An operator of unattended coffee kiosks needs an arm that takes a milk pitcher by its handle, carries it to the steam wand and pours into the cup. Staff are scarce, and customers want the pour done in sight. The product is a six-axis collaborative robot arm with a gripper, standing on a steel counter. The operator runs the kiosks itself and pays for every repair, so its own technician must be able to exchange worn units on site.

The arm works twelve hours a day among steam, milk splashes and wet cloths, with people in reach. If power fails, neither arm nor pitcher may fall. The control cabinet is under the counter and is supplied separately; power and data come up through the counter. The pitcher holds 0.5 l and has a flat handle, 4 mm thick and 16 mm wide.

The maker has general machining, foundry, plastics, sheet metal and electronics suppliers, and its own assembly and test shop.

| Need | Target or limit |
|---|---|
| Volume | 1,000 a year |
| Payload, gripper included | 3 kg |
| Reach, shoulder axis to last joint | 624 mm |
| Speed at full reach | at least 1.8 m/s |
| Return to a taught point | ±0.1 mm |
| Turn about the base | at least one full turn |
| Grip | 35 N on each side of the handle, opening 20 mm |
| Mass with gripper | at most 16 kg |
| Foot | at most 145 mm across; four M6 bolts on a 110 mm circle |
| Tool face | ISO 9409-1-50-4-M6 |
| Supply | 48 V DC, about 150 W in normal work |
| Protection | IP54 |
| Gaps between moving links | closed, or at least 25 mm |
| Exchange on site | gripper 10 minutes, joint 90 minutes |
| Selling price without cabinet | at most €9,000 |

## Design

**What the shoulder has to lift**

The first case is the arm stretched out level with the gripper pointing outward. The pads are then 503 + 89 + 146 = 738 mm from the shoulder axis. With masses still estimated, the load takes about 22 N m and the arm's own weight 27 N m, so the shoulder holds 49 N m. Tilting the wrist, so that its 121 mm offset counts too, raises that to about 51 N m. The elbow then holds about 27 N m and the first wrist joint about 9 N m.

A full pitcher weighs 0.77 kg and hangs 71 mm beside the handle. It twists the grip with 0.77 × 9.81 × 0.071 = 0.54 N m.

**Two sizes of joint, used three times each**

The reach is divided into 247 mm of upper arm, 256 mm of forearm and a 121 mm wrist step. A wrist whose three axes meet in one point makes the mathematics easier, but it needs a fork or an angled drive. I take an offset wrist, in which every joint is the same T: a barrel for the drive and a branch to its neighbour.

Room for fingers sets two of the sizes. With a wrist step of 98 mm the last joint's cap would pass the forearm by 98 − 62 − 33.5 = 2.5 mm, which is 22.5 mm too little. The step is therefore 23 mm longer. The upper arm gives up that length, as a shorter forearm would bring the folded wrist too near the elbow. The longer step costs the first wrist joint at most 0.023 × 4.3 × 9.81 = 1 N m, and on estimated masses its 9 N m stay just under the rated 10. With the shoulder 120 mm out, the upper arm would pass the base barrel by only 22 mm, so the shoulder stands 123 mm out.

Six different drives would each fit their load more closely, but they would fill the operator's spares shelf and split the purchase volume. Two sizes are enough: Ø98 mm for base, shoulder and elbow, and Ø76 mm for the wrist. The small joint is rated at 10 N m and can't serve at the elbow, which needs 27.

**Torque without backlash**

At 624 mm, 0.1 mm is about half an arcminute. A planetary reducer with 3 arcminutes of play would let the hand wander by 0.5 mm, so each joint has a strain wave reducer of 101:1 with its own crossed roller bearing.

| | Large | Wrist |
|---|---|---|
| Motor × ratio × 70 % | 0.75 × 101 × 0.7 = 53 N m | 0.25 × 101 × 0.7 = 17.7 N m |
| Reducer, rated / peak | 52 / 107 N m | 10 / 36 N m |
| Static need | 51 N m | 9 N m |
| Speed | 190°/s | 260°/s |

The motors are frameless. The stator is bonded into a turned aluminium housing, and the rotor onto a hollow, hardened shaft. Two spigots on the bearing plate centre the motor on the reducer.

**Holding still when the power fails**

A friction brake that holds the whole torque needs a strong spring, and a magnet to match. A sprung pin that catches a toothed disc needs only a 10 g solenoid. The disc would stop the rotor dead, so it sits in a slip clutch. In a large joint 85 N presses two linings at a mean radius of 15.1 mm. With friction of 0.3 to 0.4 the clutch slips at 78 to 104 N m at the joint: above the load. As the spring's force can vary by a tenth, the top may reach 114, over the reducer's peak of 107, so the bench trial must reject such clutches.

The price is a small drop. Three teeth let the joint turn up to 120/101 = 1.2° before the pin catches, which is 13 mm at full reach from the shoulder alone, and about 25 mm with elbow and first wrist joint. The operator wants no fall and must still be asked whether this passes; if not, the disc needs more teeth and a quicker pin.

**Wires through the middle**

A cable outside the arm would catch on cups and people, and slip rings are dear. I lead 48 V and one RS-485 pair through a tube in each joint; only the gripper's short lead runs outside, so that it can be unplugged. The tube turns with the output and also carries its encoder ring back to the rear, so one board reads motor and output.

A full turn at the base twists about 139 mm of loose wire, or some 2,600° a metre. Thick wire won't bear that, so in all but the last joint each pole is shared among thin, fine-stranded wires in PTFE. They are tied on both sides of the joint, with the joint at mid-range.

**Castings, at a thousand arms a year**

Housings, links, elbow bend and foot are A356 aluminium, gravity cast round sand cores and machined at their seats. Milling them from solid would turn most of the metal into chips. Pressure die casting can't use a sand core for the crossing hollows, and its dies are hard to repay on 1,000 to 2,000 pieces of each housing. The price aim decides for gravity casting.

Walls are mostly 3 to 5 mm. Even 107 N m gives only 107,000 / 19,400 mm³ = 5.5 MPa at the upper arm's waist, so casting and stiffness govern there, not strength. The drilled collars and the M3 screws at the elbow bend have yet to be worked out, with fatigue.

Each turning joint is coupled by a collar, a dowel and radial M3 screws, twelve in the large size. At the peak each carries 107 / 0.044 / 12 = 203 N. Being radial, they can be reached from outside. A split acetal ring covers them, and a rubber band keeps that ring shut. The band's lip closes the 0.5 mm turning gap to fingers and splashes. Caps and trim are moulded, since 3,000 of each size are needed; foam gaskets seal the caps.

**A grip that keeps its hold**

An air gripper would need a compressor in the kiosk. I use a bought 24 V gear motor with a spring-applied brake. Its pinion drives two opposed racks, so the jaws stay centred. 0.8 N m on a 6.4 mm pitch radius gives 62 N a rack. After friction in ways and wipers I expect 35 N a pad.

The pads are 36 mm long. Over two thirds of that, 35 N resists 35 × 0.024 = 0.84 N m, against the pitcher's 0.54 at rest; what a hard stop adds is still to be calculated. Stainless racks run in hard-anodised aluminium, and their tops shut the cover's slots at every position.

**Building and exchanging**

Each joint is filled on the bench: motor and reducer from the output side, brake, encoders and drive board from the cap side. The joints are then coupled from the foot upward while the wires are fed through. Caps and gripper go on last.

The gripper slides off after two M4 screws and one plug. A joint takes longer: band, ring and screws come off, caps are opened and ties cut. In all but the last joint the power contacts must also leave their plug housing, as the housing doesn't pass the tube. A notch and a dowel slot give the angle for mastering the joint again.

**Check against the brief**

- Payload 3 kg: to be tested. On estimated masses the worst pose takes about 51 N m, which is nearly the shoulder's whole rating of 52. The masses must first be taken from the model; if they come out higher, the arm must lose weight or the shoulder needs a stronger drive.
- Reach: met, 247 + 256 + 121 = 624 mm.
- Speed: met at the rated joint speed, 3.32 rad/s × 0.624 m = 2.07 m/s.
- Return to a point: to be tested.
- Turn about the base: met, 360° each way. There are no hard stops; the controller must keep the limits, or the wires suffer.
- Grip 35 N: to be tested, as friction is estimated. Opening: met, 20 mm.
- Hold without power: met for the arm at rest, as the clutches hold at least 70 N m against 51, and in the wrist 16 against 9; each clutch is tried on the bench. The catch at full speed, the drop and the hold of the gripper's brake are to be tested.
- Mass: met, an estimated 14 kg with gripper and empty pitcher.
- Foot: met, 128 mm across, with its bolts on the 110 mm circle. Tool face: met, four M6 on a 50 mm circle, 63 mm boss, 31.5 mm recess.
- Supply: 48 V met; 150 W in normal work to be tested.
- IP54 and the life of the twisted wires at twelve hours a day: to be tested. The reducers' life must be worked out for those hours.
- Gaps: met on nominal sizes where links pass each other. The turning gaps are closed. The last joint's cap, whose edge swings 62 mm out, passes the forearm by 121 − 62 − 33.5 = 25.5 mm, the tool plug passes the first wrist barrel by 121 − 54.4 − 38 = 28.6 mm, and the upper arm passes the base barrel by 123 − 49 − 49 = 25 mm. Casting tolerance and paint can take the first and last of these below 25, so wrist step and shoulder offset must grow by that much. No size keeps the gripper from swinging onto the forearm, or the elbow from folding the wrist onto the upper arm. The forearm, whose axis lies only 123 − 115 = 8 mm beside that of the base, can also come down on the base barrel. Fingers can be crushed there, so the controller has to stop these links 25 mm apart. In the pouring pose the elbow therefore folds to less than 106 + 31 = 137°, where wrist and shoulder would meet, and not to its limit of 160°. Some 190° back from that pose the second wrist joint would swing the pitcher into the base barrel. It is held to 160° each way, which ends 160 − 35.5 = 124.5° back. The other way the pitcher can still meet the shoulder or the upper arm, and there too the controller has to stop it.
- People in reach: not shown. Contact forces must be worked out and measured to ISO/TS 15066, and the cabinet's supplier asked for safety-rated limits on speed, force and position.
- Exchange times: to be tested.
- Price: not costed. Gravity castings, two joint sizes, repeated housings and the pin brake serve it.
- Volume: the processes suit 1,000 a year.

design.py (build123d, millimetres) builds the pieces and their assembly, and ends with product, the parts list, where each made piece names the folder of its shop programs. Its other words: bodies: what moves as one, the first standing still; joins: how the copies of a body hold; joints: a tree, each at 0 in the pose drawn; stops: copies that meet at the end of a range; couples: gears, screws, belts and cables; followers: pushed along until they touch; springs: their two ends; order: each copy with the way it comes from, and how far; show: about six seconds of the product at work; stands: false if it is held, hung or bolted down; mounted: what a wall, door or bench holds; carries: the load of its use; yearly: how many are made in a year; spec: the ratings, loads, sizes and flows of such a product; drives: what moves each axis; tools: tool points with their payload; harnesses: wires and cables with their ends, holds and runs, cut to length. Part 1 of 4:

FILE: design.py
"""Six-axis collaborative arm, 3 kg payload, 624 mm reach, with a parallel gripper that holds a milk pitcher."""
import math
from collections import namedtuple
from functools import cache

from build123d import *


# Axes
SHOULDER_HEIGHT, UPPER_ARM, FOREARM, WRIST_STEP, TOOL_STEP = 140, 247, 256, 121, 89
SHOULDER_OUT, ELBOW_BACK = 123, 115  # with the wrist step, J5 lies 129 beside J1
POSE = (-11.7, -22.8, 106.3, 90, -35.5, -15.5)  # J1 to J6, from the arm standing straight up
LIMITS, MIDDLES = (360, 360, 160, 360, 160, 360), (0, 0, 0, 90, 0, 0)  # each way from the middle, where the wires lie untwisted; J5 ends before it swings the pitcher back onto the base
RATIO = 101  # 200 and 202 teeth, flexspline held

# Fits and threads
SLIP, SEAT_PLAY, SPIGOT_PLAY, BOND = 0.02, 0.04, 0.06, 0.025  # on the radius
PRESS, JOURNAL_FIT, RING_PLAY = 0.015, 0.004, 0.012  # on the radius: between ground faces, k5 in a bearing, G7 round it
PILOT, PILOT_H, REGISTER_H = 0.005, 1.2, 2  # the bearing plate's spigots: play on the radius, height, and depth of the reducer's register
FLANGE_POCKET, PLATE_POCKET = 4, 2  # depth of the ring pockets that lighten output flange and bearing plate inside their screw circles
WAVE_SET = 0.15  # how far a wave spring is drawn into each of its seats
EDGE = 0.3  # lead-in on turned edges
STOCK = 1  # left on castings for machining
CORE_PRINT = 16  # how far a casting's hollow runs out past its openings
PITCH = {2: 0.4, 2.5: 0.45, 3: 0.5, 4: 0.7, 6: 1}
CLEAR = {2: 2.4, 2.5: 2.7, 3: 3.4, 4: 4.5, 6: 6.6}
HEAD = {2: (3.8, 1.5), 2.5: (4.5, 2), 3: (5.5, 2.5), 4: (7, 3), 6: (10, 5)}  # ISO 4762: head, key
SUNK_HEAD, SINK = 2.24, 0.2  # ISO 10642 head in diameters, and its depth under a round face
DOWEL_D, DOWEL_L, DOWEL_OUT, DOWEL_SLOT = 3, 8, 2.5, 3.1  # ISO 2338

# Outside of every joint
GAP = 0.5  # turning gap under the band
BLEND, BLEND_GROWTH = 4, 0.4  # the fillet between barrel and branch widens toward the flanks
SPLIT_SLOPE, CROWN_SLOPE, CROWN_DOME = 21, 10, 0.8
RING_T, RING_SEAT, RING_SLIT, BAND_T, BAND_STRETCH = 1.5, 0.9, 1, 1.9, 0.015
LIP_H, LIP_T, LIP_SLANT, LIP_SET = 1.2, 0.85, 35, 0.3  # the band's lip bends by its set with about 10 N
SEAM_CORD, SEAM_W = 1.5, 1.25
ZERO_NOTCH = 2  # inside the mouth: a key in the collar's dowel slot enters it at the angle where the joint is mastered
CAP_WALL, CAP_GAP, CAP_SCREWS = 2.2, 0.35, (60, 180, 300)
GASKET_T, GASKET_W, GASKET_SEAT, RIM_LIP = 2, 2, 1, 0.8  # closed-cell foam, pressed by a third
CAP_BOSS_R, CAP_WELL_R, CAP_FLOOR, LUG_H, LUG_SEAT_D = 3.2, 2.05, 2, 8, 7.5
PEG_R, SLEEVE_R, SLEEVE_L, SLEEVE_SEAT = 1.5, 2.5, 4, 2.35  # rubber sleeves on the trim's pegs plug the screw wells, squeezed by an eighth
PRY_AT, PRY_W, PRY_H, PRY_DEEP = 315, 6, 1, 1.2  # a blade goes under the trim here

# Brake, encoders and boards, above the motor housing's deck
PIN_D, PIN_HEAD_D, PIN_HEAD_H, PIN_SPRING_L, PIN_SHANK, PIN_STROKE = 5, 10, 2, 2.5, 10.3, 2.5
PIN_SPRING_D, PIN_SPRING_WIRE, PIN_SPRING_FREE = 9.2, 0.4, 11
BUSH_D, BUSH_L, BUSH_LEAD, BUSH_SEAT = 8, 8, 1, 6  # DIN 179
BUSH_OVER, BUSH_SEAT_UNDER = 0.015, 0.01  # on the diameter: the bush is n6, and its seat N7, so that warm aluminium still grips it
DISC_UP, DISC_T, TOOTH_ROOT, TOOTH_TIP = 5.2, 1.5, 8, 3
LINING_T, WASHER_T, HUB_FLAT, CLUTCH_PLAY = 0.5, 0.8, 0.7, 0.15  # the brake's slip clutch
SOLENOID_UP, SOLENOID_D, SOLENOID_L, SOLENOID_EARS, SOLENOID_FLANGE, SOLENOID_OHMS = 8, 11, 16, 19, 1.2, 77
MAGNET_H, READ_GAP = 1.5, 1.4  # from ring to board, which leaves 0.5 of air over the reader
MAGNET_HUB_H, MAGNET_SHIFT, SET_SCREW_Z, SET_SCREW_L, SET_SCREW_TURN, SET_SCREW_SEAT, SET_SCREW_TIP = 5.6, 0.8, 3.1, 4, 150, 2, 0.4
LINER_T, LINER_FLARE, SEAL_LIP, SEAL_GRIP = 0.5, 0.8, 0.2, 0.05  # the cable tube's liner; how far the shaft seal is drawn into hub and seat
LOW_POST, HIGH_POST, TOOL_POST, POST_STUD, BOARD_T = 12, 10, 6, 6, 1.6
SPOOL_BORE, SPOOL_R, SPOOL_ROOT, SPOOL_H, SPOOL_COLLAR, SPOOL_SCREW = 3, 3.5, 2.8, 14, 1.2, 20
TIE_W, SPOOL_TIES = 3, (6.4, 9)  # room for a 2.5 mm cable tie; where those of the power wires and of the data pair lie on a spool
BRACKET_T, BRACKET_R, BRACKET_BAR, BRACKET_BEND = 1.5, 1.5, 6.5, -4.3  # tie bracket: sheet, bend radius, width of its bar, x where the bend begins
TAB_W, TAB_H, TAB_SLOT, TAB_NECK, TAB_TIE = 10, 5.2, 2.5, 2.5, 2  # its upright tab, from the end of the bend
WIRE_NOTCH, WIRE_NOTCH_R, LEAD_SLOT = 24, 6, 6  # degrees to either side of the branch
BRIDGE_X, BRIDGE_LEG, BRIDGE_RIB, BRIDGE_ARM, BRIDGE_SCREWS = (-13, 17), (-36, -30), (-22, -14), 3, (-9, 7)  # heat bridge of the large joints
HEAT_PAD_T, HEAT_GAP = 1.5, 2.3  # the switches under the drive board take 1 of the gap, and press the pad


class Size:
    """A size of joint. Its axis is z, with the cap up and the output down; the branch runs along x.
    waist: the link's radius at shares of its length;
    wave: the bearing spring's radii, sheet, working height and newtons; clutch: the brake's disc spring, as sheet, free and fitted height and newtons;
    clip: groove radius, thickness, width and lug; seal: the shaft seal's inner radius and width; bus_hole: radius in the drive board;
    flange_pocket, plate_pocket: mean radius and width; phase: motor lead and amps at the rated torque."""

    def __init__(s, **sizes):
        vars(s).update(sizes)
        s.collar_r, s.branch_r = s.r - RING_T, s.r - s.wall - 1.2
        s.flange_top = -s.mouth - GAP
        s.flange_low = s.flange_top - s.collar
        s.gear_out = s.flange_top - 2
        s.gear_step = s.gear_out + s.spline_h
        s.gear_back = s.gear_step + s.gear_h
        s.plate_top = s.gear_back + s.plate_t
        s.seat = s.plate_top + s.rim_t
        s.front_bearing = s.gear_back + 1
        s.rotor_low = s.front_bearing + s.bearing_w + 1
        s.stack_low = s.rotor_low + 2
        s.rear_bearing = s.stack_low + s.stack + s.winding + 1.5
        s.deck = s.rear_bearing + s.bearing_w + 2
        s.encoder_board = s.deck + LOW_POST
        s.hub_top = s.encoder_board - READ_GAP
        s.tail = s.hub_top - s.tail_w
        s.drive_board = s.encoder_board + BOARD_T + HIGH_POST
        s.output_magnet = s.encoder_board + BOARD_T + READ_GAP
        s.tube_top = s.output_magnet + MAGNET_HUB_H + MAGNET_SHIFT
        s.washer = s.deck + DISC_UP - LINING_T - WASHER_T
        s.nose_r, s.can_r, s.register_r = s.shaft_r - 0.5, s.stator_r + 3, s.gear_circle - 6


LARGE = Size(
    name="Large", r=49, mouth=53.5, collar=8.5, band=4.5, step=SHOULDER_OUT, seam=61, waist=((0.5, 44),), split=34.5, trim_z=53.5, trim_r=47, crown_r=38, trim_h=8.5,
    wall=3.5, socket_r=44, coupling=(12, 3, 8), link_flange=5, lug_r=42, shelf=7,
    gear=20, gear_r=45, gear_h=19, spline_r=35, spline_h=8.5, teeth_r=25.4, gear_screws=(12, 3, 30), gear_circle=42, output_screws=(16, 3, 10), output_circle=31,
    plate_t=2.5, rim_t=3, stator_r=35, stack=10, winding=5, gap_r=25.5, rotor_r=20, bearing="6804", shaft_r=10, bearing_r=16, bearing_w=7, race=1.9,
    wave=(13.2, 15.8, 0.4, 1.6, 50), bore_r=6, tube_r=7.5, tail_bearing="6702-2Z", tail_r=10.5, tail_w=4, seal=(12, 4), bus_hole=7, bracket_post="Board post",
    hub_r=12.5, hub_flange=17.5, clutch=(0.45, 1.05, 0.6, 85), disc_teeth=3, clip=(11.95, 1.2, 3, 4.4), pin_r=30.5, posts=(14, 120, 240), post_r=34, magnet_r=22.25, board_r=42,
    sockets={"J1": (9.5, 21, 0), "J2": (21.5, 9, 0), "J3": (20.5, -7.5, -90), "J4": (23, -24, 0), "J5": (-28, -13.5, 0), "J6": (13, 6, 90), "J7": (21, 19, 0), "J8": (-2, 21, 0)},
    encoder_socket=(22, -24.5, 90), flange_pocket=(18.5, 16), plate_pocket=(27, 12),
    motor="70 x 10, bore 40, 48 V, 0.75 N m", phase=("AWG16", 7.2), rated=52, peak=107, speed=190)
WRIST = Size(
    name="Wrist", r=38, mouth=42.5, collar=8.5, band=4, step=WRIST_STEP, seam=45.5, waist=((0.5, 33), (0.72, 33.6)), split=30, trim_z=46.5, trim_r=36.5, crown_r=28.5, trim_h=7.5,
    wall=3, socket_r=33.5, coupling=(8, 3, 8), link_flange=4, lug_r=32, shelf=6,
    gear=14, gear_r=35, gear_h=16, spline_r=25, spline_h=7, teeth_r=17.8, gear_screws=(8, 3, 25), gear_circle=32, output_screws=(8, 3, 8), output_circle=22,
    plate_t=2, rim_t=2.5, stator_r=25, stack=8, winding=4, gap_r=17.5, rotor_r=13, bearing="6802", shaft_r=7.5, bearing_r=12, bearing_w=5, race=1.45,
    wave=(9.8, 11.8, 0.3, 1.3, 35), bore_r=4, tube_r=5, tail_bearing="6700-2Z", tail_r=7.5, tail_w=4, seal=(9, 3), bus_hole=5, bracket_post="Tool post",
    hub_r=8.5, hub_flange=12, clutch=(0.25, 0.7, 0.4, 28), disc_teeth=2, clip=(8.1, 1, 2.3, 3.8), pin_r=21.5, posts=(10, 120, 240), post_r=24.5, magnet_r=14.5, board_r=32,
    sockets={"J1": (11.5, 15.5, 0), "J2": (15, 4.5, 0), "J3": (17.5, -7, 90), "J4": (16, -18.5, 0), "J5": (-21, -13, 0), "J6": (3.5, 11, 0), "J7": (19.5, 16, 90), "J8": (2.5, 17, 0)},
    encoder_socket=(9, -19.5, 90), flange_pocket=(12.5, 10), plate_pocket=(20, 8),
    motor="50 x 8, bore 26, 48 V, 0.25 N m", phase=("AWG20", 2), rated=10, peak=36, speed=260)
SIZES = (LARGE, LARGE, LARGE, WRIST, WRIST, WRIST)

# Foot
FOOT_R, FOOT_RIM, FOOT_NECK, FOOT_TURN = 64, 23, 68, -48
FOOT_BOLTS, FOOT_POCKET, NOTCH_W, NOTCH_H = 55, 11, 12, 15
FOOT_GRIP, FOOT_WALL, FOOT_DOWEL, FOOT_DOWELS = 14, 5, 5, ((-10, -55), (-10, 55))
LEDGE_Z, LEDGE_T, LEDGE_R, PANEL_R, PANEL_T, PANEL_SCREWS, INLET_D, TIE_POST_AT, TIE_POST = 30, 5, 36, 44.5, 2, 40.5, 16, 4, 15
INLETS, INLET_BACK, INLET_PINS = ((0, -16), (0, 16)), 6, 3  # power and data
EARTH_AT, NUT_H, LUG_T = -24, 2.4, 0.8

# Elbow bend and links
BEND_END, BEND_FULLNESS = 67.5, 0.56
BEND_ROOT = ELBOW_BACK + LARGE.flange_low
SPIGOT_R, SPIGOT_H, BEND_SCREWS, BEND_DOWEL, BEND_BORE, BEND_WEB, BEND_SEAT = 26, 3, (19, 8), (30.5, 22.5), 14, 4, 22.5  # screws: radius, count; dowel: radius, angle
LINK_COLLAR, LINK_SPIGOT, LINK_SPIGOT_T, LINK_SCREWS_AT, LINK_SCREW_L, LINK_RING_GRIP = 10, 9.5, 7.5, 5.6, 10, 0.3
LINK_FLARE = 0.7  # a link widens by this over the ring on its collar

# Tool flange, with its face on z = 0: ISO 9409-1-50-4-M6
TOOL_CIRCLE, TOOL_BOSS_R, TOOL_BOSS_H, TOOL_RECESS_R, TOOL_RECESS_H, TOOL_DOWEL = 25, 31.5, 6.5, 15.75, 6.2, 6
TOOL_ROOM_R, TOOL_FLOOR, TOOL_WELL, TOOL_BOARD_R, TOOL_POSTS = 32, 13, 8.5, 24, ((0, 20), (-20, 0), (6, -19))
TOOL_SOCKETS = {"J1": (-8, 0, 0), "J2": (14, -7, 90), "J3": (9, 12, 0), "J4": (1, 3, 0)}
TIE_HOLE, TOOL_TIE, GRIP_TIE = 3.2, ((19.5,), (206, 228)), ((19.5, 27.5), (112,))  # holes for cable ties in the tool and gripper boards: radii, angles
TOOL_SOCKET, TOOL_BUTTON, TOOL_LAMP, FITTING_SEAT = (0, -22), (-90, -20), (-48, -18), 37  # angle and height
SOCKET_D, BUTTON_D, FITTING_PITCH, FITTING_IN = 10, 8, 0.75, 7  # their panel threads
SOCKET_OUT, SOCKET_NUT = 2.4, 2  # the socket is turned until its key points the plug at the tool, and locked by its nut
SOCKET_HEAD, PLUG_IN = 3, 7  # M8 of IEC 61076-2-104, with its coupling thread sunk into the flange
PLUG_AXIS, PLUG_R, PLUG_TAIL = 50, 4.4, 32  # the plug passes the J4 barrel by 28.6

# Gripper and pitcher, in the tool flange's frame
SHELL_END, SHELL_GAP, SHELL_BLEND, CABLE_HOLE_Z = 108, 0.2, 2, 24
BODY_R, BODY_WALL, BODY_BORE, BODY_WAIST = 35, 3, 32.5, (33.5, 32, 85)  # drawn tube, bored at both ends and turned down between them
SHELL_R, FRAME_R = BODY_R + 0.1, BODY_BORE - SEAT_PLAY
BASE_FLANGE, BASE_T, BASE_POCKET, BASE_RECESS, BASE_GRIP, BASE_SEAL_Z, BODY_SCREW_Z, BODY_SCREW_SEAT = 2, 17, 18.5, (28.5, 12.8), 5.5, 14.3, 9.5, BODY_R - 0.3
HEAD_T, HEAD_SCREWS_UP, COVER_T, COVER_SCREWS, BODY_CORD, GROOVE_R, GROOVE_W = 17, 4, 5, 27.5, 2, 31, 2.7
HEAD_POCKET = (19, 8, 6)  # round the gear motor: radius, width, depth
COVER_Z = SHELL_END - COVER_T
HEAD_Z = COVER_Z - HEAD_T
GROMMET, GROMMET_SEAT = (2.5, 4, 6, 1.8, 2.5), BODY_R - BODY_WALL - 0.2  # bore, groove and flange radius, flange, panel
PILLAR_R, PILLAR_L, PILLARS = 27, 45, (90, 210, 330)
GRIP_BOARD_Z, GRIP_BOARD_R, GRIP_SOCKETS, LEAD_D = HEAD_Z - PILLAR_L, 31.5, {"J1": (-22.5, 4, 0), "J2": (0, 23, 0), "J3": (-17, 12.5, 90)}, 3.6
LEAD_CLIP_AT, LEAD_CLIP_ARC, LEAD_CLIP_W, LEAD_CLIP_T = 110, 12, 10, 1  # on the shell: angle, degrees long, width and wall
LEAD_CLIP_R = WRIST.r + LEAD_CLIP_T + LEAD_D / 2
MODULE, PINION_TEETH, BACKLASH, RACK_H, RACK_BACK, RACK_ENDS, RACK_GAPS = 0.8, 16, 0.1, 8, 20.6, (-20, 16.5), range(-5, 4)
JAW_STROKE, JAW_SPARE = 10, 0.5  # from where the pads meet: opening, and closing as they wear
PINION_R, PINION_W, PINION_PLAY, RACK_Z = MODULE * PINION_TEETH / 2, RACK_H - 0.2, 0.05, COVER_Z - RACK_H - 0.05
RACK_POCKET = (-12, 8, 13.5, 10, 5.5)  # in its sole, filled with grease: centres of its ends, y, width and depth
TONGUE_L, TONGUE_W, TONGUE_Y, TONGUE_TOP, TONGUE_CORNER, TONGUE_PLAY = 9, 7, 14, 124, 1.5, 0.3
WIPER_BORE, WIPER_CORD, WIPER_OFF, WIPER_GROOVE = 19, 1.5, 1.9, (2, 1.25)  # an O-ring round each slot of the cover bears on the rack
FINGER_W, FINGER_T, FINGER_TIP, FINGER_SCREWS, PAD_L, PAD_T = 16, 5, 154, (112.5, 120), 36, 1
PITCHER_AT, PITCHER_H, PITCHER_RIM, PITCHER_FOOT, PITCHER_WALL, SPOUT, HANDLE_T, HANDLE_W = (-71, 30, 146), 108, 37.5, 42, 0.8, 14, 4, 16

# The gripper's gear motor, by its data sheet
GRIP_D = 28  # gearbox diameter
GRIP_MOTOR = 27.7  # motor diameter
GRIP_GEAR = 33  # gearbox length, longer with each stage
GRIP_CAN = 38  # motor length behind it
GRIP_BRAKE_D, GRIP_BRAKE = 22, 12  # spring-applied brake behind the motor: diameter, length
GRIP_ENCODER_D, GRIP_ENCODER, GRIP_ENCODER_LEADS = 25, 4, 215  # flat magnetic encoder behind the brake: diameter, length, angle of its leads
GRIP_SHAFT = 6  # shaft diameter
GRIP_FLAT = 5.5  # shaft thickness at the flat
GRIP_CUT = 12  # length of the flat
GRIP_E = 16  # shaft length from the front face
GRIP_BOSS = 16  # centring boss diameter
GRIP_BH = 2  # centring boss height
GRIP_PCD = 22  # bolt circle
GRIP_N = 4  # tapped holes
GRIP_MS = 3  # thread of the holes
GRIP_DEEP = 5  # depth of the holes
FLAT_R = GRIP_FLAT - GRIP_SHAFT / 2

# The frame of each joint housing, of the elbow bend and of the tool face
ALONG_X, ACROSS, OVER = Rot(0, 90, 0), Rot(0, -90, 0), Rot(180, 0, 0)
J1 = Pos(0, 0, SHOULDER_HEIGHT) * Rot(0, 0, 180 + POSE[0])
J2 = J1 * Pos(SHOULDER_OUT, 0, 0) * ALONG_X * Rot(0, 0, 180 + POSE[1])
J3 = J2 * Pos(UPPER_ARM, 0, 0) * Rot(0, 0, 180)
BEND = J2 * Pos(UPPER_ARM, 0, -ELBOW_BACK) * Rot(0, 0, POSE[2])
J4 = BEND * Pos(FOREARM, 0, 0) * Rot(0, 180, 0)
J5 = J4 * Rot(0, 0, POSE[3]) * Pos(0, 0, -WRIST_STEP) * ACROSS
J6 = J5 * Rot(0, 0, 180 + POSE[4]) * Pos(0, 0, -WRIST_STEP) * ACROSS
TOOL = J6 * Rot(0, 0, POSE[5]) * Pos(0, 0, -TOOL_STEP) * OVER
FOOT = Pos() * Rot(0, 0, FOOT_TURN)
FRAMES = (J1, J2, J3, J4, J5, J6)

# Where the coupled joint lies, seen from the piece that has the collar
ON_FOOT, ON_BEND, ON_TOOL = Pos(0, 0, SHOULDER_HEIGHT), Pos(0, 0, ELBOW_BACK), Pos(0, 0, -TOOL_STEP) * OVER


def on_branch(s):
    return Pos(s.step, 0, 0) * ALONG_X


OUTPUTS = (FOOT * ON_FOOT, J1 * on_branch(LARGE), BEND * ON_BEND, J5 * on_branch(WRIST), J6 * on_branch(WRIST), TOOL * ON_TOOL)
UP = (Align.CENTER, Align.CENTER, Align.MIN)
DOWN = (Align.CENTER, Align.CENTER, Align.MAX)


# Sketches, patterns and holes

def section(points):
    """Half a section, as (r, z), to revolve about z."""
    return Face(Wire.make_polygon([(r, 0, z) for r, z in points]))


def ring_section(r0, r1, z0, z1):
    return [(r0, z0), (r1, z0), (r1, z1), (r0, z1)]


def broken(points, size=EDGE):
    """An anticlockwise section with a chamfer on each square outside corner."""
    out = []
    for a, b, c in zip(points[-1:] + points, points, points[1:] + points[:1]):
        u, v = Vector(b) - Vector(a), Vector(c) - Vector(b)
        if b[0] > 0 and u.normalized().cross(v.normalized()).Z > 0.99 and min(u.length, v.length) > 2.5 * size:
            out += [tuple(Vector(b) + way.normalized() * size)[:2] for way in (-u, v)]
        else:
            out.append(b)
    return out


def polar(r, angle, z=0):
    return (r * math.cos(math.radians(angle)), r * math.sin(math.radians(angle)), z)


def spaced(count, start=0):
    return [start + 360 * k / count for k in range(count)]


def on_face(r, angles, z, down=False):
    """Places on a flat face; z of each points out of the metal."""
    return [Pos(*polar(r, a, z)) * (OVER if down else Pos()) for a in angles]


def on_rim(r, angles, z):
    return [Rot(0, 0, a) * Pos(r, 0, z) * ALONG_X for a in angles]


Holes = namedtuple("Holes", "places d depth thread pitch reamed sink flat", defaults=(0, 0, False, 0, False))


def tapped(places, d, thread, fine=None):
    pitch = fine or PITCH[d]
    return Holes(places, d, thread + 2.5 * pitch, thread, pitch)


def cut_holes(pattern):
    """Cuts plain, tapped and countersunk holes into the part that is being built."""
    for h in pattern:
        r = h.d / 2
        mouth = [(r, r - h.sink / 2), (h.sink / 2, 0)] if h.sink else [(r, 0)]
        core = r - h.pitch / 2
        floor = [(core, -h.depth), *([(core, -h.thread), (r, -h.thread)] if h.thread else [])]
        tool = Solid.revolve(section([(0, -h.depth), *floor, *mouth, (mouth[-1][0], EDGE), (0, EDGE)]), 360, Axis.Z).rotate(Axis.Z, 40)
        add([tool.moved(place) for place in h.places], mode=Mode.SUBTRACT)


def turned(points):
    with BuildPart() as piece:
        revolve(section(points), Axis.Z)
    return piece.part


# The coupling at each turning gap: a collar over the output flange, radial screws and a dowel

def coupling_places(s, r):
    return on_rim(r, spaced(s.coupling[0], 180 / s.coupling[0]), s.flange_top - s.collar / 2)


def collar_holes(s, joint):
    d = s.coupling[1]
    return Holes([joint * p for p in coupling_places(s, s.collar_r)], CLEAR[d], s.collar_r - s.socket_r + 1, sink=SUNK_HEAD * d + 2 * SINK)


def bore_wall(r, floor, mouth, stock):
    """A machined bore from its floor out past its mouth: with stock as it is cast, else with its lead-in."""
    out = math.copysign(1, mouth - floor)
    if stock:
        return [(r - stock, floor + out * stock), (r - stock, mouth + out * CORE_PRINT)]
    return [(r, floor), (r, mouth - out * 0.8), (r + 0.5, mouth), (r + 0.5, mouth + out * CORE_PRINT)]


def dowel_place(s, r):
    return on_rim(r, [0], s.flange_top - s.collar / 2)[0]


def dowel_slot(s, joint):
    depth = s.collar / 2 + 2
    return Solid.make_box(8, DOWEL_SLOT, depth + 2).moved(joint * Pos(s.socket_r - 2, -DOWEL_SLOT / 2, s.flange_top - depth))


def on_spigot(s):
    """A link is coupled in the same way, over a spigot on the housing's branch: where that coupling lies in the housing."""
    return Pos(s.seam + LINK_SCREWS_AT + s.flange_top - s.collar / 2, 0, 0) * ACROSS


def seam_places(r, angles, x, out):
    """Places on a face across x that looks along out."""
    return [ALONG_X * p for p in on_face(r, angles, x, out < 0)]


# T housings

def tee_skin(r, low, high, reach):
    """A barrel and a branch of one radius, with a fillet between them that widens toward the flanks."""
    flank, lean, w = BLEND + BLEND_GROWTH * r, 1 - BLEND_GROWTH, math.sqrt(0.5)

    def half(origin, x, z, length):
        return Solid.make_cylinder(r, length, Plane(origin, x, z), 180)

    barrels, faces = [half((0, 0, low), (0, 1, 0), (0, 0, 1), high - low)], []
    for way in (1, -1):
        barrels.append(half((0, 0, low), (0, -1, 0), (0, 0, 1), high - low).split(Plane((0, 0, way * flank), z_dir=(-lean, 0, way))))
        barrels.append(half((0, 0, 0), (0, way, 0), (1, 0, 0), reach).split(Plane((flank, 0, 0), z_dir=(1, 0, -way * lean))))
        for side in (r, -r):
            rows = [[(h, y, way * (h + f)), (h, y, way * h), (h + f, y, way * h)] for h, y, f in ((r, 0, BLEND), (r, side, BLEND), (0, side, flank))]
            faces.append(Face.make_bezier_surface(rows, [[1, w, 1], [w, w * w, w], [1, w, 1]]))
        y = way * r
        arcs = [Edge.make_tangent_arc((0, y, z), (0, 0, -z), (flank, y, 0)) for z in (flank, -flank)]
        faces.append(Face(Wire([Edge.make_line((0, y, -flank), (0, y, flank)), *arcs])))
    faces += [face for barrel in barrels for face in barrel.faces().filter_by(GeomType.CYLINDER)]
    faces += [Face(Wire.make_circle(r, Plane(end.origin, (0, 1, 0), end.z_dir))) for end in (Plane.XY.offset(low), Plane.XY.offset(high), Plane.YZ.offset(reach))]
    return Solid(Shell(faces)).fix()


def split_plane(s):
    return Plane(Pos(0, 0, s.split) * Rot(0, -SPLIT_SLOPE, 0))


def rim_outline(s, inset):
    """On the split plane, so far inside the barrel's outside."""
    return Wire([Edge.make_ellipse((s.r - inset) / math.cos(math.radians(SPLIT_SLOPE)), s.r - inset)])


def lug_tops(s):
    return [Pos(x, y, round(s.split + x * math.tan(math.radians(SPLIT_SLOPE))) - 3) for x, y, _ in (polar(s.lug_r, a) for a in CAP_SCREWS)]


def housing_outside(s, collar, stock=0):
    root = s.step + s.flange_low
    with BuildPart() as outside:
        add(tee_skin(s.r, -s.mouth - stock, 2 * s.r, root + (s.collar + stock if stock else 0) if collar else s.seam + min(stock, STOCK)))
        split(bisect_by=split_plane(s).offset(stock), keep=Keep.BOTTOM)
        if collar and not stock:
            with BuildSketch(Plane.YZ.offset(root)):
                Circle(s.collar_r)
            extrude(amount=s.collar)
        if not collar:
            r, end = s.socket_r - SEAT_PLAY + min(stock, STOCK), s.seam + LINK_SPIGOT + stock
            shoulder = [(s.r, s.seam + STOCK), (r, s.seam + 2 * STOCK)] if stock else [(r, s.seam)]
            revolve(ALONG_X * section([(0, shoulder[0][1]), *shoulder, (r, end - 0.5), (r - 0.5, end), (0, end)]), Axis.X)
    return outside.part


def housing_room(s, collar, stock=0):
    """The hollow of a T housing: reducer bore, shelf, board room with the cap's lugs, and the branch"""
    inside, branch = s.r - s.wall, s.branch_r
    bore, seat, neck = bore_wall(s.gear_r, s.seat, -s.mouth, stock)[::-1], s.seat - stock, s.can_r + 0.6 - stock
    if collar:
        root = s.step + s.flange_low
        end = [(branch, root - 7), (s.socket_r - 2.5, root - 3), (s.socket_r - 2.5, root + stock), *bore_wall(s.socket_r, root, root + s.collar, stock)]
    else:
        way = s.socket_r - LINK_SPIGOT_T
        end = [(branch, s.seam - s.link_flange - 1), (way, s.seam - 1), (way, s.seam + LINK_SPIGOT + CORE_PRINT)]
    with BuildPart() as room:
        revolve(ALONG_X * section([(0, 1), (branch, 1), *end, (0, end[-1][1])]), Axis.X)
        with Locations((0, 0, s.seat - 1.2 * STOCK)):
            Cylinder(s.r - 1, s.shelf + 1.2 * STOCK, align=UP, mode=Mode.SUBTRACT)
        top = s.split + s.r * math.tan(math.radians(SPLIT_SLOPE)) + CORE_PRINT
        revolve(section([(0, bore[0][1]), *bore, (neck, seat), (neck, s.seat + s.shelf), (inside, s.seat + s.shelf), (inside, top), (0, top)]), Axis.Z)
        for angle, lug in zip(CAP_SCREWS, lug_tops(s)):
            with BuildSketch(lug * Pos(0, 0, 1) * Rot(0, 0, angle)):
                SlotCenterPoint((4, 0), (0, 0), 2 * CAP_BOSS_R)
            extrude(amount=-LUG_H, mode=Mode.SUBTRACT)
    return room.part


def gear_places(s, z):
    return on_face(s.gear_circle, spaced(s.gear_screws[0], 180 / s.gear_screws[0]), z, down=True)


def housing_holes(s, collar):
    holes = [tapped(gear_places(s, s.seat), 3, s.shelf + 1), Holes([p * Pos(0, 0, 6) for p in lug_tops(s)], LUG_SEAT_D, 6, flat=True), tapped(lug_tops(s), 2, LUG_H)]
    if collar:
        return [*holes, collar_holes(s, on_branch(s))]
    return [*holes, tapped([on_spigot(s) * p for p in coupling_places(s, s.socket_r)], s.coupling[1], LINK_SPIGOT_T + 1.5),
            Holes([on_spigot(s) * dowel_place(s, s.socket_r)], DOWEL_D, DOWEL_L - DOWEL_OUT, reamed=True)]


def tee_housing(s, collar):
    with BuildPart() as housing:
        add(housing_outside(s, collar))
        add(housing_room(s, collar), mode=Mode.SUBTRACT)
        extrude(split_plane(s) * Face(rim_outline(s, RIM_LIP)), -GASKET_SEAT, mode=Mode.SUBTRACT)
        cut_holes(housing_holes(s, collar))
        with Locations((-s.gear_r, 0, -s.mouth)):
            Cylinder(DOWEL_D / 2, ZERO_NOTCH, align=UP, mode=Mode.SUBTRACT)
        if collar:
            add(dowel_slot(s, on_branch(s)), mode=Mode.SUBTRACT)
    return housing.part


def make_base_housing():
    return tee_housing(LARGE, collar=True)


def make_arm_housing():
    return tee_housing(LARGE, collar=False)


def make_forearm_housing():
    return tee_housing(WRIST, collar=False)


def make_wrist_housing():
    return tee_housing(WRIST, collar=True)


# Caps, trim and the rings over the couplings

def crown_place(s):
    return Pos(0, 0, s.trim_z) * Rot(0, -CROWN_SLOPE, 0)


def oval(long, wide, place):
    return Wire([Edge.make_ellipse(long, wide, Plane(place))])


def skirt_outline(s, share, inset):
    """The cap's outline, a share of the way from the housing's rim up to the trim."""
    slope, narrowing = SPLIT_SLOPE + (CROWN_SLOPE - SPLIT_SLOPE) * share, share * (0.5 + 0.5 * share)
    wide = s.r - inset - (s.r - s.trim_r) * narrowing
    long = (s.r - inset - (s.r - s.trim_r * math.cos(math.radians(CROWN_SLOPE))) * narrowing) / math.cos(math.radians(slope))
    place = Pos(0, 0, s.split + (s.trim_z - s.split) * share - inset * (share == 0)) * Rot(0, -slope, 0)
    return oval(long, wide, place)


def crown_outline(s, r, height):
    return oval(r, r, crown_place(s) * Pos(0, 0, height))


def cap_room(s, wall):
    """What lies deeper than wall under the cap's outside."""
    return Solid.make_loft([skirt_outline(s, 0, wall), skirt_outline(s, 0.5, wall), crown_outline(s, s.trim_r - wall - 0.6, -0.9 * wall), crown_outline(s, s.crown_r - wall, s.trim_h - 0.9 * wall)], ruled=True)


def cap_wells(s):
    """The screw wells, whose mouths take the trim's pegs"""
    wells = []
    for lug, tip in zip(lug_tops(s), peg_tips(s)):
        seat = tip.position.Z - lug.position.Z
        wells.append(lug * turned([(0, -1), (CLEAR[2] / 2, -1), (CLEAR[2] / 2, CAP_FLOOR), (CAP_WELL_R, CAP_FLOOR), (SLEEVE_SEAT, seat), (SLEEVE_SEAT + 0.2, seat + 20), (0, seat + 20)]))
    return wells


def peg_tips(s):
    return [Pos(x, y, s.trim_z + x * math.tan(math.radians(CROWN_SLOPE)) - SLEEVE_L - 1) for x, y, _ in (polar(s.lug_r, a) for a in CAP_SCREWS)]


def make_cap(s):
    rim = split_plane(s).offset(CAP_GAP)
    with BuildSketch(Plane.XZ) as crown:
        with BuildLine():
            Polyline((0, s.trim_h + CROWN_DOME), (0, -1), (s.trim_r - 1, -1), (s.crown_r + 0.6, s.trim_h - 2.4), (s.crown_r, s.trim_h))
            TangentArc((0, s.trim_h + CROWN_DOME), (s.crown_r, s.trim_h), tangent=(1, 0))
        make_face()
    with BuildPart() as room:
        add(cap_room(s, CAP_WALL))
        with PolarLocations(s.lug_r + 5, len(CAP_SCREWS), CAP_SCREWS[0]):
            Wedge(10, 100, 2, -0.5, -1, 10.5, 3, rotation=(90, 0, 0), align=(Align.CENTER, Align.MIN, Align.CENTER), mode=Mode.SUBTRACT)  # ribs from boss to skirt
    with BuildPart() as bosses:
        with Locations(*lug_tops(s)):
            Cone(CAP_BOSS_R, CAP_BOSS_R + 0.55, 60, align=UP)
        revolve(crown_place(s) * section([(0, -70), (s.r + 20, -70), (s.r + 20, -1.2), (s.trim_r - 2.2, -1.2), (s.crown_r - 1.5, s.trim_h - 1.4), (0, s.trim_h - 1.4)]), Axis(crown_place(s)), mode=Mode.INTERSECT)
    with BuildPart() as cap:
        loft([Face(skirt_outline(s, 0, 0)), Face(skirt_outline(s, 0.5, 0)), Face(crown_outline(s, s.trim_r, 0))])
        revolve(crown_place(s) * crown.sketch, Axis(crown_place(s)))
        split(bisect_by=rim)
        add(room.part, mode=Mode.SUBTRACT)
        add(bosses.part)
        add(cap_wells(s), mode=Mode.SUBTRACT)
        with BuildSketch(crown_place(s) * Rot(0, 0, PRY_AT) * Pos(s.trim_r, 0, -PRY_H)):
            Rectangle(2 * PRY_DEEP, PRY_W)
        extrude(amount=2 * PRY_H, dir=(0, 0, 1), mode=Mode.SUBTRACT)
    return cap.part


def trim_section(s):
    return [(s.trim_r - 1.95, 0), (s.trim_r, 0), (s.trim_r - 0.14, 0.7), (s.crown_r + 0.7, s.trim_h), (s.crown_r + 0.1, s.trim_h), (s.crown_r + 0.7, s.trim_h - 2.35)]


def make_trim(s):
    with BuildPart() as trim:
        revolve(crown_place(s) * section(trim_section(s)), Axis(crown_place(s)))
        with Locations(*peg_tips(s)):
            Cone(PEG_R, PEG_R + 0.13, 14, align=UP)
            Cylinder(0.6, SLEEVE_L + 2.5, align=UP, mode=Mode.SUBTRACT)
        revolve(crown_place(s) * section([(0, -9), (s.r + 2, -9), (s.r + 2, 0), *trim_section(s)[1:4], (0, s.trim_h + 3)]), Axis(crown_place(s)), mode=Mode.INTERSECT)
    return trim.part


def make_gasket(s):
    with BuildPart() as gasket:
        extrude(Face(rim_outline(s, RIM_LIP + 0.1), [rim_outline(s, RIM_LIP + 0.1 + GASKET_W)]), GASKET_T)
    return gasket.part


def ring_nib(s):
    """It lies in the collar's dowel slot, and keeps the ring's slit on the far side"""
    low, top = s.collar / 2 + DOWEL_D / 2 + 0.3, s.collar + GAP - LIP_H
    return Solid.make_box(1.3, DOWEL_D - 0.2, top - low).moved(Pos(s.collar_r - 0.9, 0.1 - DOWEL_D / 2, low))


def make_slide_ring(s):
    """A split ring over the coupling screws, stepped for the rubber band that keeps it shut; its faces have draft"""
    seat, step, top = s.collar_r + RING_SEAT, s.collar + GAP - s.band, s.collar + GAP - LIP_H
    with BuildPart() as ring:
        revolve(section([(s.collar_r + 0.06, 0), (s.r - 0.06, 0), (s.r, step), (seat + 0.05, step), (seat, top), (s.collar_r + 0.04, top), (s.collar_r, step)]).rotate(Axis.Z, 180), Axis.Z)
        add(ring_nib(s))
        with Locations((-s.r, 0, 0)):
            Box(8, RING_SLIT, 3 * s.collar, mode=Mode.SUBTRACT)
    return ring.part


def band_section(s):
    bore, root, tip = (s.collar_r + RING_SEAT) * (1 - BAND_STRETCH), s.band - LIP_H, s.band + LIP_SET
    outer, (along, up, _) = bore + BAND_T, polar(1, LIP_SLANT)
    edge = outer - (tip - root) * along / up
    return [(bore, 0), (outer, 0), (outer, root), (edge, tip), (edge - LIP_T * up, tip - LIP_T * along), (outer - LIP_T / up, root), (bore, root)]


def make_band(s):
    """At its moulded size: it is stretched onto the slide ring, and its slanted, greased lip wipes the mouth of the housing."""
    outline = band_section(s)
    with BuildPart() as band:
        revolve(section(outline), Axis.Z)
        with Locations((-outline[0][0], 0, 0)):
            Box(2 * RING_SEAT, RING_SLIT, s.band - LIP_H, align=UP)  # a key that stops up the ring's slit
    return band.part


def make_link_ring(s):
    """It is stretched over the screws of a link's coupling, and lies flush with the link"""
    bore = s.collar_r - LINK_RING_GRIP
    return turned([(bore, SEAM_W), (s.r, SEAM_W), (s.r - LINK_FLARE, LINK_COLLAR), (bore, LINK_COLLAR)])


# Foot, links and elbow bend

def foot_outside(stock=0):
    root, top = SHOULDER_HEIGHT + LARGE.flange_low, SHOULDER_HEIGHT + LARGE.flange_top + stock
    collar = [(LARGE.r - 0.5, top)] if stock else [(LARGE.r, root), (LARGE.collar_r, root), (LARGE.collar_r, top)]
    with BuildPart() as outside:
        with BuildSketch(Plane.XZ) as half:
            with BuildLine():
                Polyline((LARGE.r, FOOT_NECK), *collar, (0, top), (0, -stock), (FOOT_R + 0.3 * stock, -stock), (FOOT_R, FOOT_RIM))
                TangentArc((LARGE.r, FOOT_NECK), (FOOT_R, FOOT_RIM), tangent=(0, -1))
            make_face()
            fillet(half.vertices().sort_by_distance((FOOT_R, FOOT_RIM, 0))[0], 5)
        revolve(axis=Axis.Z)
    return outside.part


def foot_room(stock=0):
    """The hollow of the foot, with bosses for bolts and dowels and a ledge for the connector panel"""
    root, r, socket = SHOULDER_HEIGHT + LARGE.flange_low, FOOT_R - FOOT_WALL, LARGE.socket_r
    bore = bore_wall(socket, root, root + LARGE.collar, stock)
    with BuildPart() as room:
        revolve(section([(0, -14), (r, -14), (r, FOOT_RIM - 2), (r - 5.5, LEDGE_Z + 1), (PANEL_R + 1, LEDGE_Z + 1), (PANEL_R + 1, LEDGE_Z - stock), (LEDGE_R, LEDGE_Z - stock),
                         (LEDGE_R, LEDGE_Z + LEDGE_T), (r - 7, LEDGE_Z + LEDGE_T),
                         (socket + 1.5, FOOT_NECK - 14), (socket + 0.5, root - 7), (socket - 2.5, root - 2.5), (socket - 2.5, root + stock), *bore, (0, bore[-1][1])]), Axis.Z)
        with Locations((0, 0, -stock)):
            with PolarLocations(FOOT_BOLTS, 4, 45):
                Cylinder(FOOT_POCKET / 2 + 3, FOOT_NECK, align=UP, mode=Mode.SUBTRACT)
            with Locations(*FOOT_DOWELS):
                Cylinder(6.5, 9 + stock, align=UP, mode=Mode.SUBTRACT)
    return room.part


def foot_holes():
    return [Holes(on_face(FOOT_BOLTS, spaced(4, 45), FOOT_NECK), FOOT_POCKET, FOOT_NECK - FOOT_GRIP, flat=True), Holes(on_face(FOOT_BOLTS, spaced(4, 45), 0, True), CLEAR[6], FOOT_GRIP + 1),
            tapped(on_face(PANEL_SCREWS, spaced(4), LEDGE_Z, True), 3, LEDGE_T + 1), Holes([Pos(*FOOT_DOWELS[0], 0) * OVER], FOOT_DOWEL, 5, reamed=True), collar_holes(LARGE, ON_FOOT)]


def make_foot():
    with BuildPart() as foot:
        add(foot_outside())
        add(foot_room(), mode=Mode.SUBTRACT)
        cut_holes(foot_holes())
        with BuildSketch(Pos(*FOOT_DOWELS[1], 0)):
            SlotOverall(FOOT_DOWEL + 2, FOOT_DOWEL, rotation=90)
        extrude(amount=4, mode=Mode.SUBTRACT)
        with BuildSketch(Plane.YZ.offset(FOOT_R - FOOT_WALL - 2)):
            SlotOverall(2 * NOTCH_H, NOTCH_W, rotation=90)  # drains the foot
        extrude(amount=10, mode=Mode.SUBTRACT)
        add(dowel_slot(LARGE, ON_FOOT), mode=Mode.SUBTRACT)
    return foot.part


def make_connector_panel():
    with BuildPart() as panel:
        with BuildSketch():
            Circle(PANEL_R)
            with Locations(*INLETS):
                Circle(INLET_D / 2 + 0.15, mode=Mode.SUBTRACT)
            with Locations(*on_face(PANEL_SCREWS, spaced(4), 0), (EARTH_AT, 0)):
                Circle(CLEAR[3] / 2, mode=Mode.SUBTRACT)
            with Locations((TIE_POST_AT, 0)):
                Circle(CLEAR[2.5] / 2, mode=Mode.SUBTRACT)
        extrude(amount=PANEL_T)
    return panel.part


def link_length(s):
    return UPPER_ARM - 2 * s.seam if s is LARGE else FOREARM - BEND_END - s.seam


def link_ends(s):
    """Where the housings that it is coupled to lie in a link."""
    far = Pos(link_length(s) + s.seam, 0, 0)
    return [Pos(-s.seam, 0, 0), far * Rot(0, 0, 180)] if s is LARGE else [far * Rot(0, 180, 0)]


def link_waist(s, wall=0):
    return [(share * link_length(s), r - wall) for share, r in s.waist]


def link_outside(s, stock=0):
    """A waisted link along x with a collar toward each housing; the forearm begins with a spigot and a rebate for the seam ring."""
    length, pilot, neck, run = link_length(s), SPIGOT_R - SPIGOT_PLAY, s.r - LINK_FLARE, LINK_COLLAR - SEAM_W
    collar = [(0, 0), (s.collar_r, 0), (s.collar_r, LINK_COLLAR), (neck, LINK_COLLAR)]
    spigot = [(0, -SPIGOT_H), (pilot - 0.5, -SPIGOT_H), (pilot, 0.5 - SPIGOT_H), (pilot, 0), (s.collar_r, 0), (s.collar_r, SEAM_W), (s.r, SEAM_W)]
    if stock:
        collar = [(0, -3 * stock), (s.collar_r + stock, -stock), (s.collar_r + stock, LINK_COLLAR - 0.5), (neck, LINK_COLLAR)]
        spigot = [(0, -SPIGOT_H - 3 * stock), (pilot, -SPIGOT_H - stock), (s.r, -stock), (s.r, SEAM_W)]
    near = collar if s is LARGE else spigot
    with BuildPart() as outside:
        with BuildSketch():
            with BuildLine():
                Polyline(*[(x, r) for r, x in near[::-1]], *[(length - x, r) for r, x in collar])
                Spline(near[-1][::-1], *link_waist(s), (length - LINK_COLLAR, neck), tangents=((run, -LINK_FLARE), (run, LINK_FLARE)))
            make_face()
        revolve(axis=Axis.X)
    return outside.part


def link_room(s, stock=0):
    """Stock is left in the collars and on the forearm's web, under the heads of its screws."""
    length, inside = link_length(s), s.socket_r - STOCK
    collar = [*bore_wall(s.socket_r, LINK_COLLAR, 0, stock)[::-1], (inside, LINK_COLLAR)]
    face = [(BEND_BORE, BEND_WEB + stock), (BEND_SEAT - stock, BEND_WEB + stock), (BEND_SEAT, BEND_WEB)] if stock else [(BEND_BORE, BEND_WEB)]
    near = collar if s is LARGE else [(BEND_BORE, -CORE_PRINT), *face, (inside - 1, BEND_WEB), (inside + 1, BEND_WEB + 2)]
    with BuildPart() as room:
        with BuildSketch():
            with BuildLine():
                Polyline(*[(x, r) for r, x in near[::-1]], (-CORE_PRINT, 0), (length + CORE_PRINT, 0), *[(length - x, r) for r, x in collar])
                Spline(near[-1][::-1], *link_waist(s, s.wall + 0.1), (length - LINK_COLLAR, inside))
            make_face()
        revolve(axis=Axis.X)
    return room.part


def bend_screw_places(x, out):
    return seam_places(BEND_SCREWS[0], spaced(BEND_SCREWS[1]), x, out)


def bend_dowel_place(x, out):
    return seam_places(BEND_DOWEL[0], BEND_DOWEL[1:], x, out)


def link_holes(s):
    holes = [collar_holes(s, end * on_spigot(s)) for end in link_ends(s)]
    if s is WRIST:
        holes += [Holes(bend_screw_places(-SPIGOT_H, -1), CLEAR[3], SPIGOT_H + BEND_WEB + 1), Holes(bend_dowel_place(0, -1), DOWEL_D, DOWEL_L / 2, reamed=True)]
    return holes


def link(s):
    with BuildPart() as tube:
        add(link_outside(s))
        add(link_room(s), mode=Mode.SUBTRACT)
        cut_holes(link_holes(s))
        add([dowel_slot(s, end * on_spigot(s)) for end in link_ends(s)], mode=Mode.SUBTRACT)
    return tube.part


def make_upper_arm():
    return link(LARGE)


def make_forearm():
    return link(WRIST)


def bend_skin(wall=0):
    """A quarter bend that narrows from the elbow's barrel to the forearm."""
    big, small, k, w = LARGE.r - wall, WRIST.r - wall, BEND_FULLNESS, math.sqrt(0.5)

    def rail(angle, weight):
        u, v, _ = polar(1 / weight, angle)
        return [(big * u, big * v, BEND_ROOT), (big * u, big * v, BEND_ROOT + k * (small * u - BEND_ROOT)), (BEND_END + k * (big * u - BEND_END), small * v, small * u), (BEND_END, small * v, small * u)]

    faces = [Face.make_bezier_surface([rail(a - 45, 1), rail(a, w), rail(a + 45, 1)], [[1] * 4, [w] * 4, [1] * 4]) for a in spaced(4)]
    faces += [Face(Wire.make_circle(big, Plane((0, 0, BEND_ROOT), (1, 1, 0), (0, 0, 1)))), Face(Wire.make_circle(small, Plane((BEND_END, 0, 0), (0, 1, 1), (1, 0, 0))))]
    return Solid(Shell(faces)).fix()


def bend_outside(stock=0):
    with BuildPart() as outside:
        add(bend_skin())
        with Locations((0, 0, BEND_ROOT)):
            Cylinder(LARGE.collar_r + min(stock, 1), LARGE.collar + stock, align=UP)
        if stock:
            with BuildSketch(Plane.YZ.offset(BEND_END)):
                Circle(WRIST.r - 0.3)
            extrude(amount=stock)
    return outside.part


def bend_room(stock=0):
    socket, floor = LARGE.socket_r, BEND_END - SPIGOT_H
    bore, pilot = bore_wall(socket, BEND_ROOT, BEND_ROOT + LARGE.collar, stock), bore_wall(SPIGOT_R, floor, BEND_END, stock)
    with BuildPart() as room:
        add(bend_skin(LARGE.wall))
        split(bisect_by=Plane.XY.offset(BEND_ROOT - 4), keep=Keep.BOTTOM)
        split(bisect_by=Plane.YZ.offset(floor - WRIST.shelf), keep=Keep.BOTTOM)
        revolve(section([(0, BEND_ROOT - 6), (socket - 2.5, BEND_ROOT - 6), (socket - 2.5, BEND_ROOT + stock), *bore, (0, bore[-1][1])]), Axis.Z)
        revolve(ALONG_X * section([(0, floor - 9), (BEND_BORE, floor - 9), (BEND_BORE, floor + stock), *pilot, (0, pilot[-1][1])]), Axis.X)
    return room.part


def bend_holes():
    return [collar_holes(LARGE, ON_BEND), tapped(bend_screw_places(BEND_END - SPIGOT_H, 1), 3, WRIST.shelf + 1), Holes(bend_dowel_place(BEND_END, 1), DOWEL_SLOT, 5)]


def make_elbow_bend():
    with BuildPart() as bend:
        add(bend_outside())
        add(bend_room(), mode=Mode.SUBTRACT)
        cut_holes(bend_holes())
        add(dowel_slot(LARGE, ON_BEND), mode=Mode.SUBTRACT)
    return bend.part


# The made pieces inside a joint

def cut_ring_pocket(r, width, z, depth):
    revolve(section(ring_section(r - width / 2, r + width / 2, z, z + depth)), Axis.Z, mode=Mode.SUBTRACT)


def output_places(s, z):
    return on_face(s.output_circle, spaced(s.output_screws[0]), z, down=True)


def output_flange_section(s):
    rim, stop = s.socket_r - SEAT_PLAY, s.flange_low + 1.5
    return broken([(s.bore_r + 1, s.flange_low), (rim, s.flange_low), (rim, s.flange_top), (s.spline_r + SLIP, s.flange_top), (s.spline_r + SLIP, s.gear_out),
                   (s.tube_r, s.gear_out), (s.tube_r, stop), (s.bore_r, stop), (s.bore_r, s.flange_low + 1)])

def output_flange_holes(s):
    _, d, length = s.coupling
    return [Holes(output_places(s, s.flange_low), 6, 3.2, flat=True), Holes(output_places(s, s.flange_low), CLEAR[3], s.collar - 1),
            tapped(coupling_places(s, s.socket_r), d, length - 1.5), Holes([dowel_place(s, s.socket_r)], DOWEL_D, DOWEL_L - DOWEL_OUT, reamed=True)]


def make_output_flange(s):
    with BuildPart() as flange:
        revolve(section(output_flange_section(s)), Axis.Z)
        cut_ring_pocket(*s.flange_pocket, s.flange_low, FLANGE_POCKET)
        cut_holes(output_flange_holes(s))
    return flange.part


def cable_tube_section(s):
    """It is bonded into the output flange and slides in the tail bearing; the output's encoder ring sits on its neck."""
    low, neck = s.flange_low + 1.7, s.tail - 1
    return broken([(s.bore_r, low), (s.tube_r - BOND, low), (s.tube_r - BOND, s.gear_out), (s.tube_r + 0.5, s.gear_out), (s.tube_r + 0.5, neck), (s.tube_r - SLIP, neck),
                   (s.tube_r - SLIP, s.tube_top), (s.bore_r, s.tube_top)])


def make_cable_tube(s):
    """The point of the encoder ring's set screw goes into the slot: the ring has one angle only, and its height can be set."""
    with BuildPart() as tube:
        revolve(section(cable_tube_section(s)), Axis.Z)
        with BuildSketch(*on_rim(s.tube_r, [SET_SCREW_TURN], s.output_magnet + SET_SCREW_Z)):
            SlotCenterToCenter(2 * MAGNET_SHIFT, SET_SCREW_SEAT)
        extrude(amount=s.bore_r - s.tube_r - 1, mode=Mode.SUBTRACT)
    return tube.part


def make_tube_liner(s):
    """PTFE tube on which the wires glide, flared hot over both mouths once it is in."""
    low, top, r, (slant, *_) = s.flange_low + 1, s.tube_top - EDGE, s.bore_r, polar(LINER_T, 45)
    mouth = [(r, 0), (r + LINER_FLARE, LINER_FLARE), (r + LINER_FLARE - slant, LINER_FLARE + slant), (r - LINER_T, 2 * slant - LINER_T)]
    return turned([*((x, low - z) for x, z in mouth[::-1]), *((x, top + z) for x, z in mouth)])


def seal_seat(s):
    """The floor against which the shaft seal is pressed."""
    return s.front_bearing - s.wave[3] - 1.5


def bearing_plate_section(s):
    """One spigot centres it in the reducer, the other centres the motor housing. The front bearing floats in it, on a wave spring.
    Under that, a shaft seal keeps the reducer's grease from motor and brake."""
    top, spigot, rim, seat, hub = s.front_bearing + s.bearing_w, s.plate_top + 1.5, s.gear_r - 0.2, s.bearing_r + RING_PLAY, s.bearing_r + 3
    bore, floor, lower, upper = s.wave[0], s.front_bearing - s.wave[3], s.register_r - PILOT, s.stator_r + BOND - PILOT
    boss, mouth = s.bearing_r + 2, seal_seat(s) - s.seal[1] - EDGE
    return broken([(bore, seal_seat(s)), (s.bearing_r, seal_seat(s)), (s.bearing_r, mouth), (boss, mouth), (boss, s.gear_back - PILOT_H), (lower, s.gear_back - PILOT_H), (lower, s.gear_back),
                   (rim, s.gear_back), (rim, s.plate_top), (upper, s.plate_top), (upper, spigot), (hub, spigot), (hub, top), (seat, top), (seat, floor), (bore, floor)])


def bearing_plate_holes(s):
    return [Holes(gear_places(s, s.gear_back), CLEAR[3], s.plate_t + 0.5)]


def make_bearing_plate(s):
    with BuildPart() as plate:
        revolve(section(bearing_plate_section(s)), Axis.Z)
        cut_ring_pocket(*s.plate_pocket, s.gear_back - PILOT_H, PLATE_POCKET)
        cut_holes(bearing_plate_holes(s))
    return plate.part


def motor_housing_section(s):
    """The rear bearing is bonded against the deck's shoulder, and takes the wave generator's thrust both ways."""
    bore, stop, rim, seat, shoulder = s.stator_r + BOND, s.stack_low + s.stack, s.gear_r - 0.2, s.bearing_r + RING_PLAY, s.rear_bearing + s.bearing_w
    return broken([(bore, s.plate_top), (rim, s.plate_top), (rim, s.seat), (s.can_r, s.seat), (s.can_r, s.deck), (s.bearing_r - 1.5, s.deck), (s.bearing_r - 1.5, shoulder), (seat, shoulder),
                   (seat, s.rear_bearing), (s.stator_r - 3, s.rear_bearing), (s.stator_r - 1, s.rear_bearing - 2), (s.stator_r - 1, stop), (bore, stop)])


def solenoid_ears(s, z):
    return [Pos(-s.pin_r, y, z) for y in (-SOLENOID_EARS / 2, SOLENOID_EARS / 2)]


def lead_r(s):
    return s.stator_r - 4.5


def bridge_places(z):
    return [Pos(x, sum(BRIDGE_LEG) / 2, z) for x in BRIDGE_SCREWS]


def motor_housing_holes(s):
    posts, pin = on_face(s.post_r, s.posts, s.deck) + (bridge_places(s.deck) if s is LARGE else []), [Pos(-s.pin_r, 0, s.deck)]
    return [Holes(gear_places(s, s.plate_top), CLEAR[3], s.rim_t + 0.5), tapped(posts, 2.5, POST_STUD + 0.7), tapped(solenoid_ears(s, s.deck), 2, 4),
            Holes(pin, PIN_D + 0.5, s.deck - s.rear_bearing + 2), Holes(pin, BUSH_D - 0.2, BUSH_SEAT, flat=True),
            Holes(pin, BUSH_D - BUSH_SEAT_UNDER, BUSH_SEAT - BUSH_LEAD / 2, reamed=True)]  # the bush's lead-in passes the end of the reamed length, and stands on the floor


def lead_slot(s):
    """Its ends, on its floor: the motor leads leave sideways, clear of the brake disc."""
    return [polar(r, -WIRE_NOTCH, s.rear_bearing - 2.5) for r in (lead_r(s), s.can_r)]


def make_motor_housing(s):
    inner, outer = (Vector(end) for end in lead_slot(s))
    with BuildPart() as housing:
        revolve(section(motor_housing_section(s)), Axis.Z)
        cut_holes(motor_housing_holes(s))
        with BuildSketch(Pos((inner + outer) / 2)):
            SlotCenterToCenter((outer - inner).length, LEAD_SLOT, rotation=-WIRE_NOTCH)
        extrude(amount=s.deck - inner.Z, mode=Mode.SUBTRACT)
    return housing.part


def motor_shaft_section(s, stock=0):
    """Stock is left on the journals for grinding."""
    bore, nose, journal, shoulder, seat = s.tube_r + 1, s.nose_r + PRESS + stock, s.shaft_r + JOURNAL_FIT + stock, s.shaft_r + 1.2, s.rotor_r - BOND + stock
    low, top, rotor_top = s.gear_out + 0.8, s.tail - 1, s.rotor_low + s.stack + 4
    return broken([(bore, low), (nose, low), (nose, s.front_bearing), (journal, s.front_bearing), (journal, s.rotor_low - 1), (shoulder, s.rotor_low - 1), (shoulder, s.rotor_low),
                   (seat, s.rotor_low), (seat, rotor_top), (s.rotor_r + 1, rotor_top), (s.rotor_r + 1, rotor_top + 1.5), (shoulder, rotor_top + 1.5), (shoulder, s.rear_bearing),
                   (journal, s.rear_bearing), (journal, s.deck - 2.3), (nose, s.deck - 2.3), (nose, top), (bore, top)])


def make_motor_shaft(s):
    with BuildPart() as shaft:
        revolve(section(motor_shaft_section(s)), Axis.Z)
    return shaft.part


def clip_z(s):
    """The circlip's upper face."""
    return s.washer - s.clutch[2]


def brake_hub_section(s, stock=0):
    """The slip clutch is pressed against the underside of its flange, and the motor's encoder ring is bonded on top. Stock is left in the bores for grinding."""
    low, disc, ring, bore, seat = s.rear_bearing + s.bearing_w, s.deck + DISC_UP + DISC_T + LINING_T, s.hub_top - MAGNET_H, s.nose_r - stock, s.tail_r + RING_PLAY - stock
    foot = [(s.shaft_r + 1.3, low), (s.shaft_r + 1.3, s.deck - 1), (s.hub_r, s.deck)] if s is LARGE else [(s.hub_r, low)]
    return broken([(bore, low), *foot, (s.hub_r, disc), (s.hub_flange, disc), (s.hub_flange, ring), (s.hub_r, ring),
                   (s.hub_r, s.hub_top), (seat, s.hub_top), (seat, s.tail), (bore, s.tail)])


def clip_groove(s):
    """Root radius, lower and upper flank: DIN 471."""
    return s.clip[0], clip_z(s) - s.clip[1], clip_z(s) + 0.1


def hub_flats(s):
    """How far the two flats for the pressure washer lie from the axis, and where they end."""
    return s.hub_r - HUB_FLAT, s.washer + WASHER_T + LINING_T


def make_brake_hub(s):
    (root, low, top), (flat, end) = clip_groove(s), hub_flats(s)
    with BuildPart() as hub:
        revolve(section(brake_hub_section(s)), Axis.Z)
        revolve(section(ring_section(root, s.hub_r + 1, low, top)), Axis.Z, mode=Mode.SUBTRACT)
        with Locations(*on_face(flat + HUB_FLAT, (90, 270), end)):
            Box(2 * s.hub_r, 2 * HUB_FLAT, end - s.rear_bearing, align=DOWN, mode=Mode.SUBTRACT)
    return hub.part


def make_brake_lining(s):
    """One is bonded to each side of the brake disc. They grip steel by 0.3 to 0.4, so a large joint slips at 78 to 104 N m and a wrist joint at 18 to 24:
    over 1.5 times the reducer's rated torque, and under its peak. Each clutch is run in and tried on the bench."""
    return turned(ring_section(s.hub_r + CLUTCH_PLAY, s.hub_flange, 0, LINING_T))


def make_pressure_washer(s):
    """It turns with the hub, so that nothing rubs on disc spring and circlip."""
    with BuildPart() as washer:
        Cylinder(s.hub_flange + EDGE, WASHER_T, align=UP)
        with BuildSketch():
            Circle(s.hub_r + CLUTCH_PLAY)
            Rectangle(2 * s.hub_flange, 2 * (hub_flats(s)[0] + CLUTCH_PLAY), mode=Mode.INTERSECT)
        extrude(amount=WASHER_T, mode=Mode.SUBTRACT)
    return washer.part


def make_brake_disc(s):
    """It is light, as the pin stops it dead: with 1.5 kN at full speed. At that speed each gap leaves the pin 5 ms, and it needs 3.5 to rise right in."""
    tip, root = s.pin_r - 1.6, s.hub_flange + 1
    with BuildPart() as disc:
        with BuildSketch() as star:
            Circle(root)
            with PolarLocations(0, s.disc_teeth, 180 + 180 / s.disc_teeth):
                Polygon((s.hub_flange, -TOOTH_ROOT / 2), (tip, -TOOTH_TIP / 2), (tip, TOOTH_TIP / 2), (s.hub_flange, TOOTH_ROOT / 2), align=None)
            fillet(star.vertices(), 1.2)
            Circle(s.hub_r + CLUTCH_PLAY, mode=Mode.SUBTRACT)
        extrude(amount=DISC_T)
    return disc.part
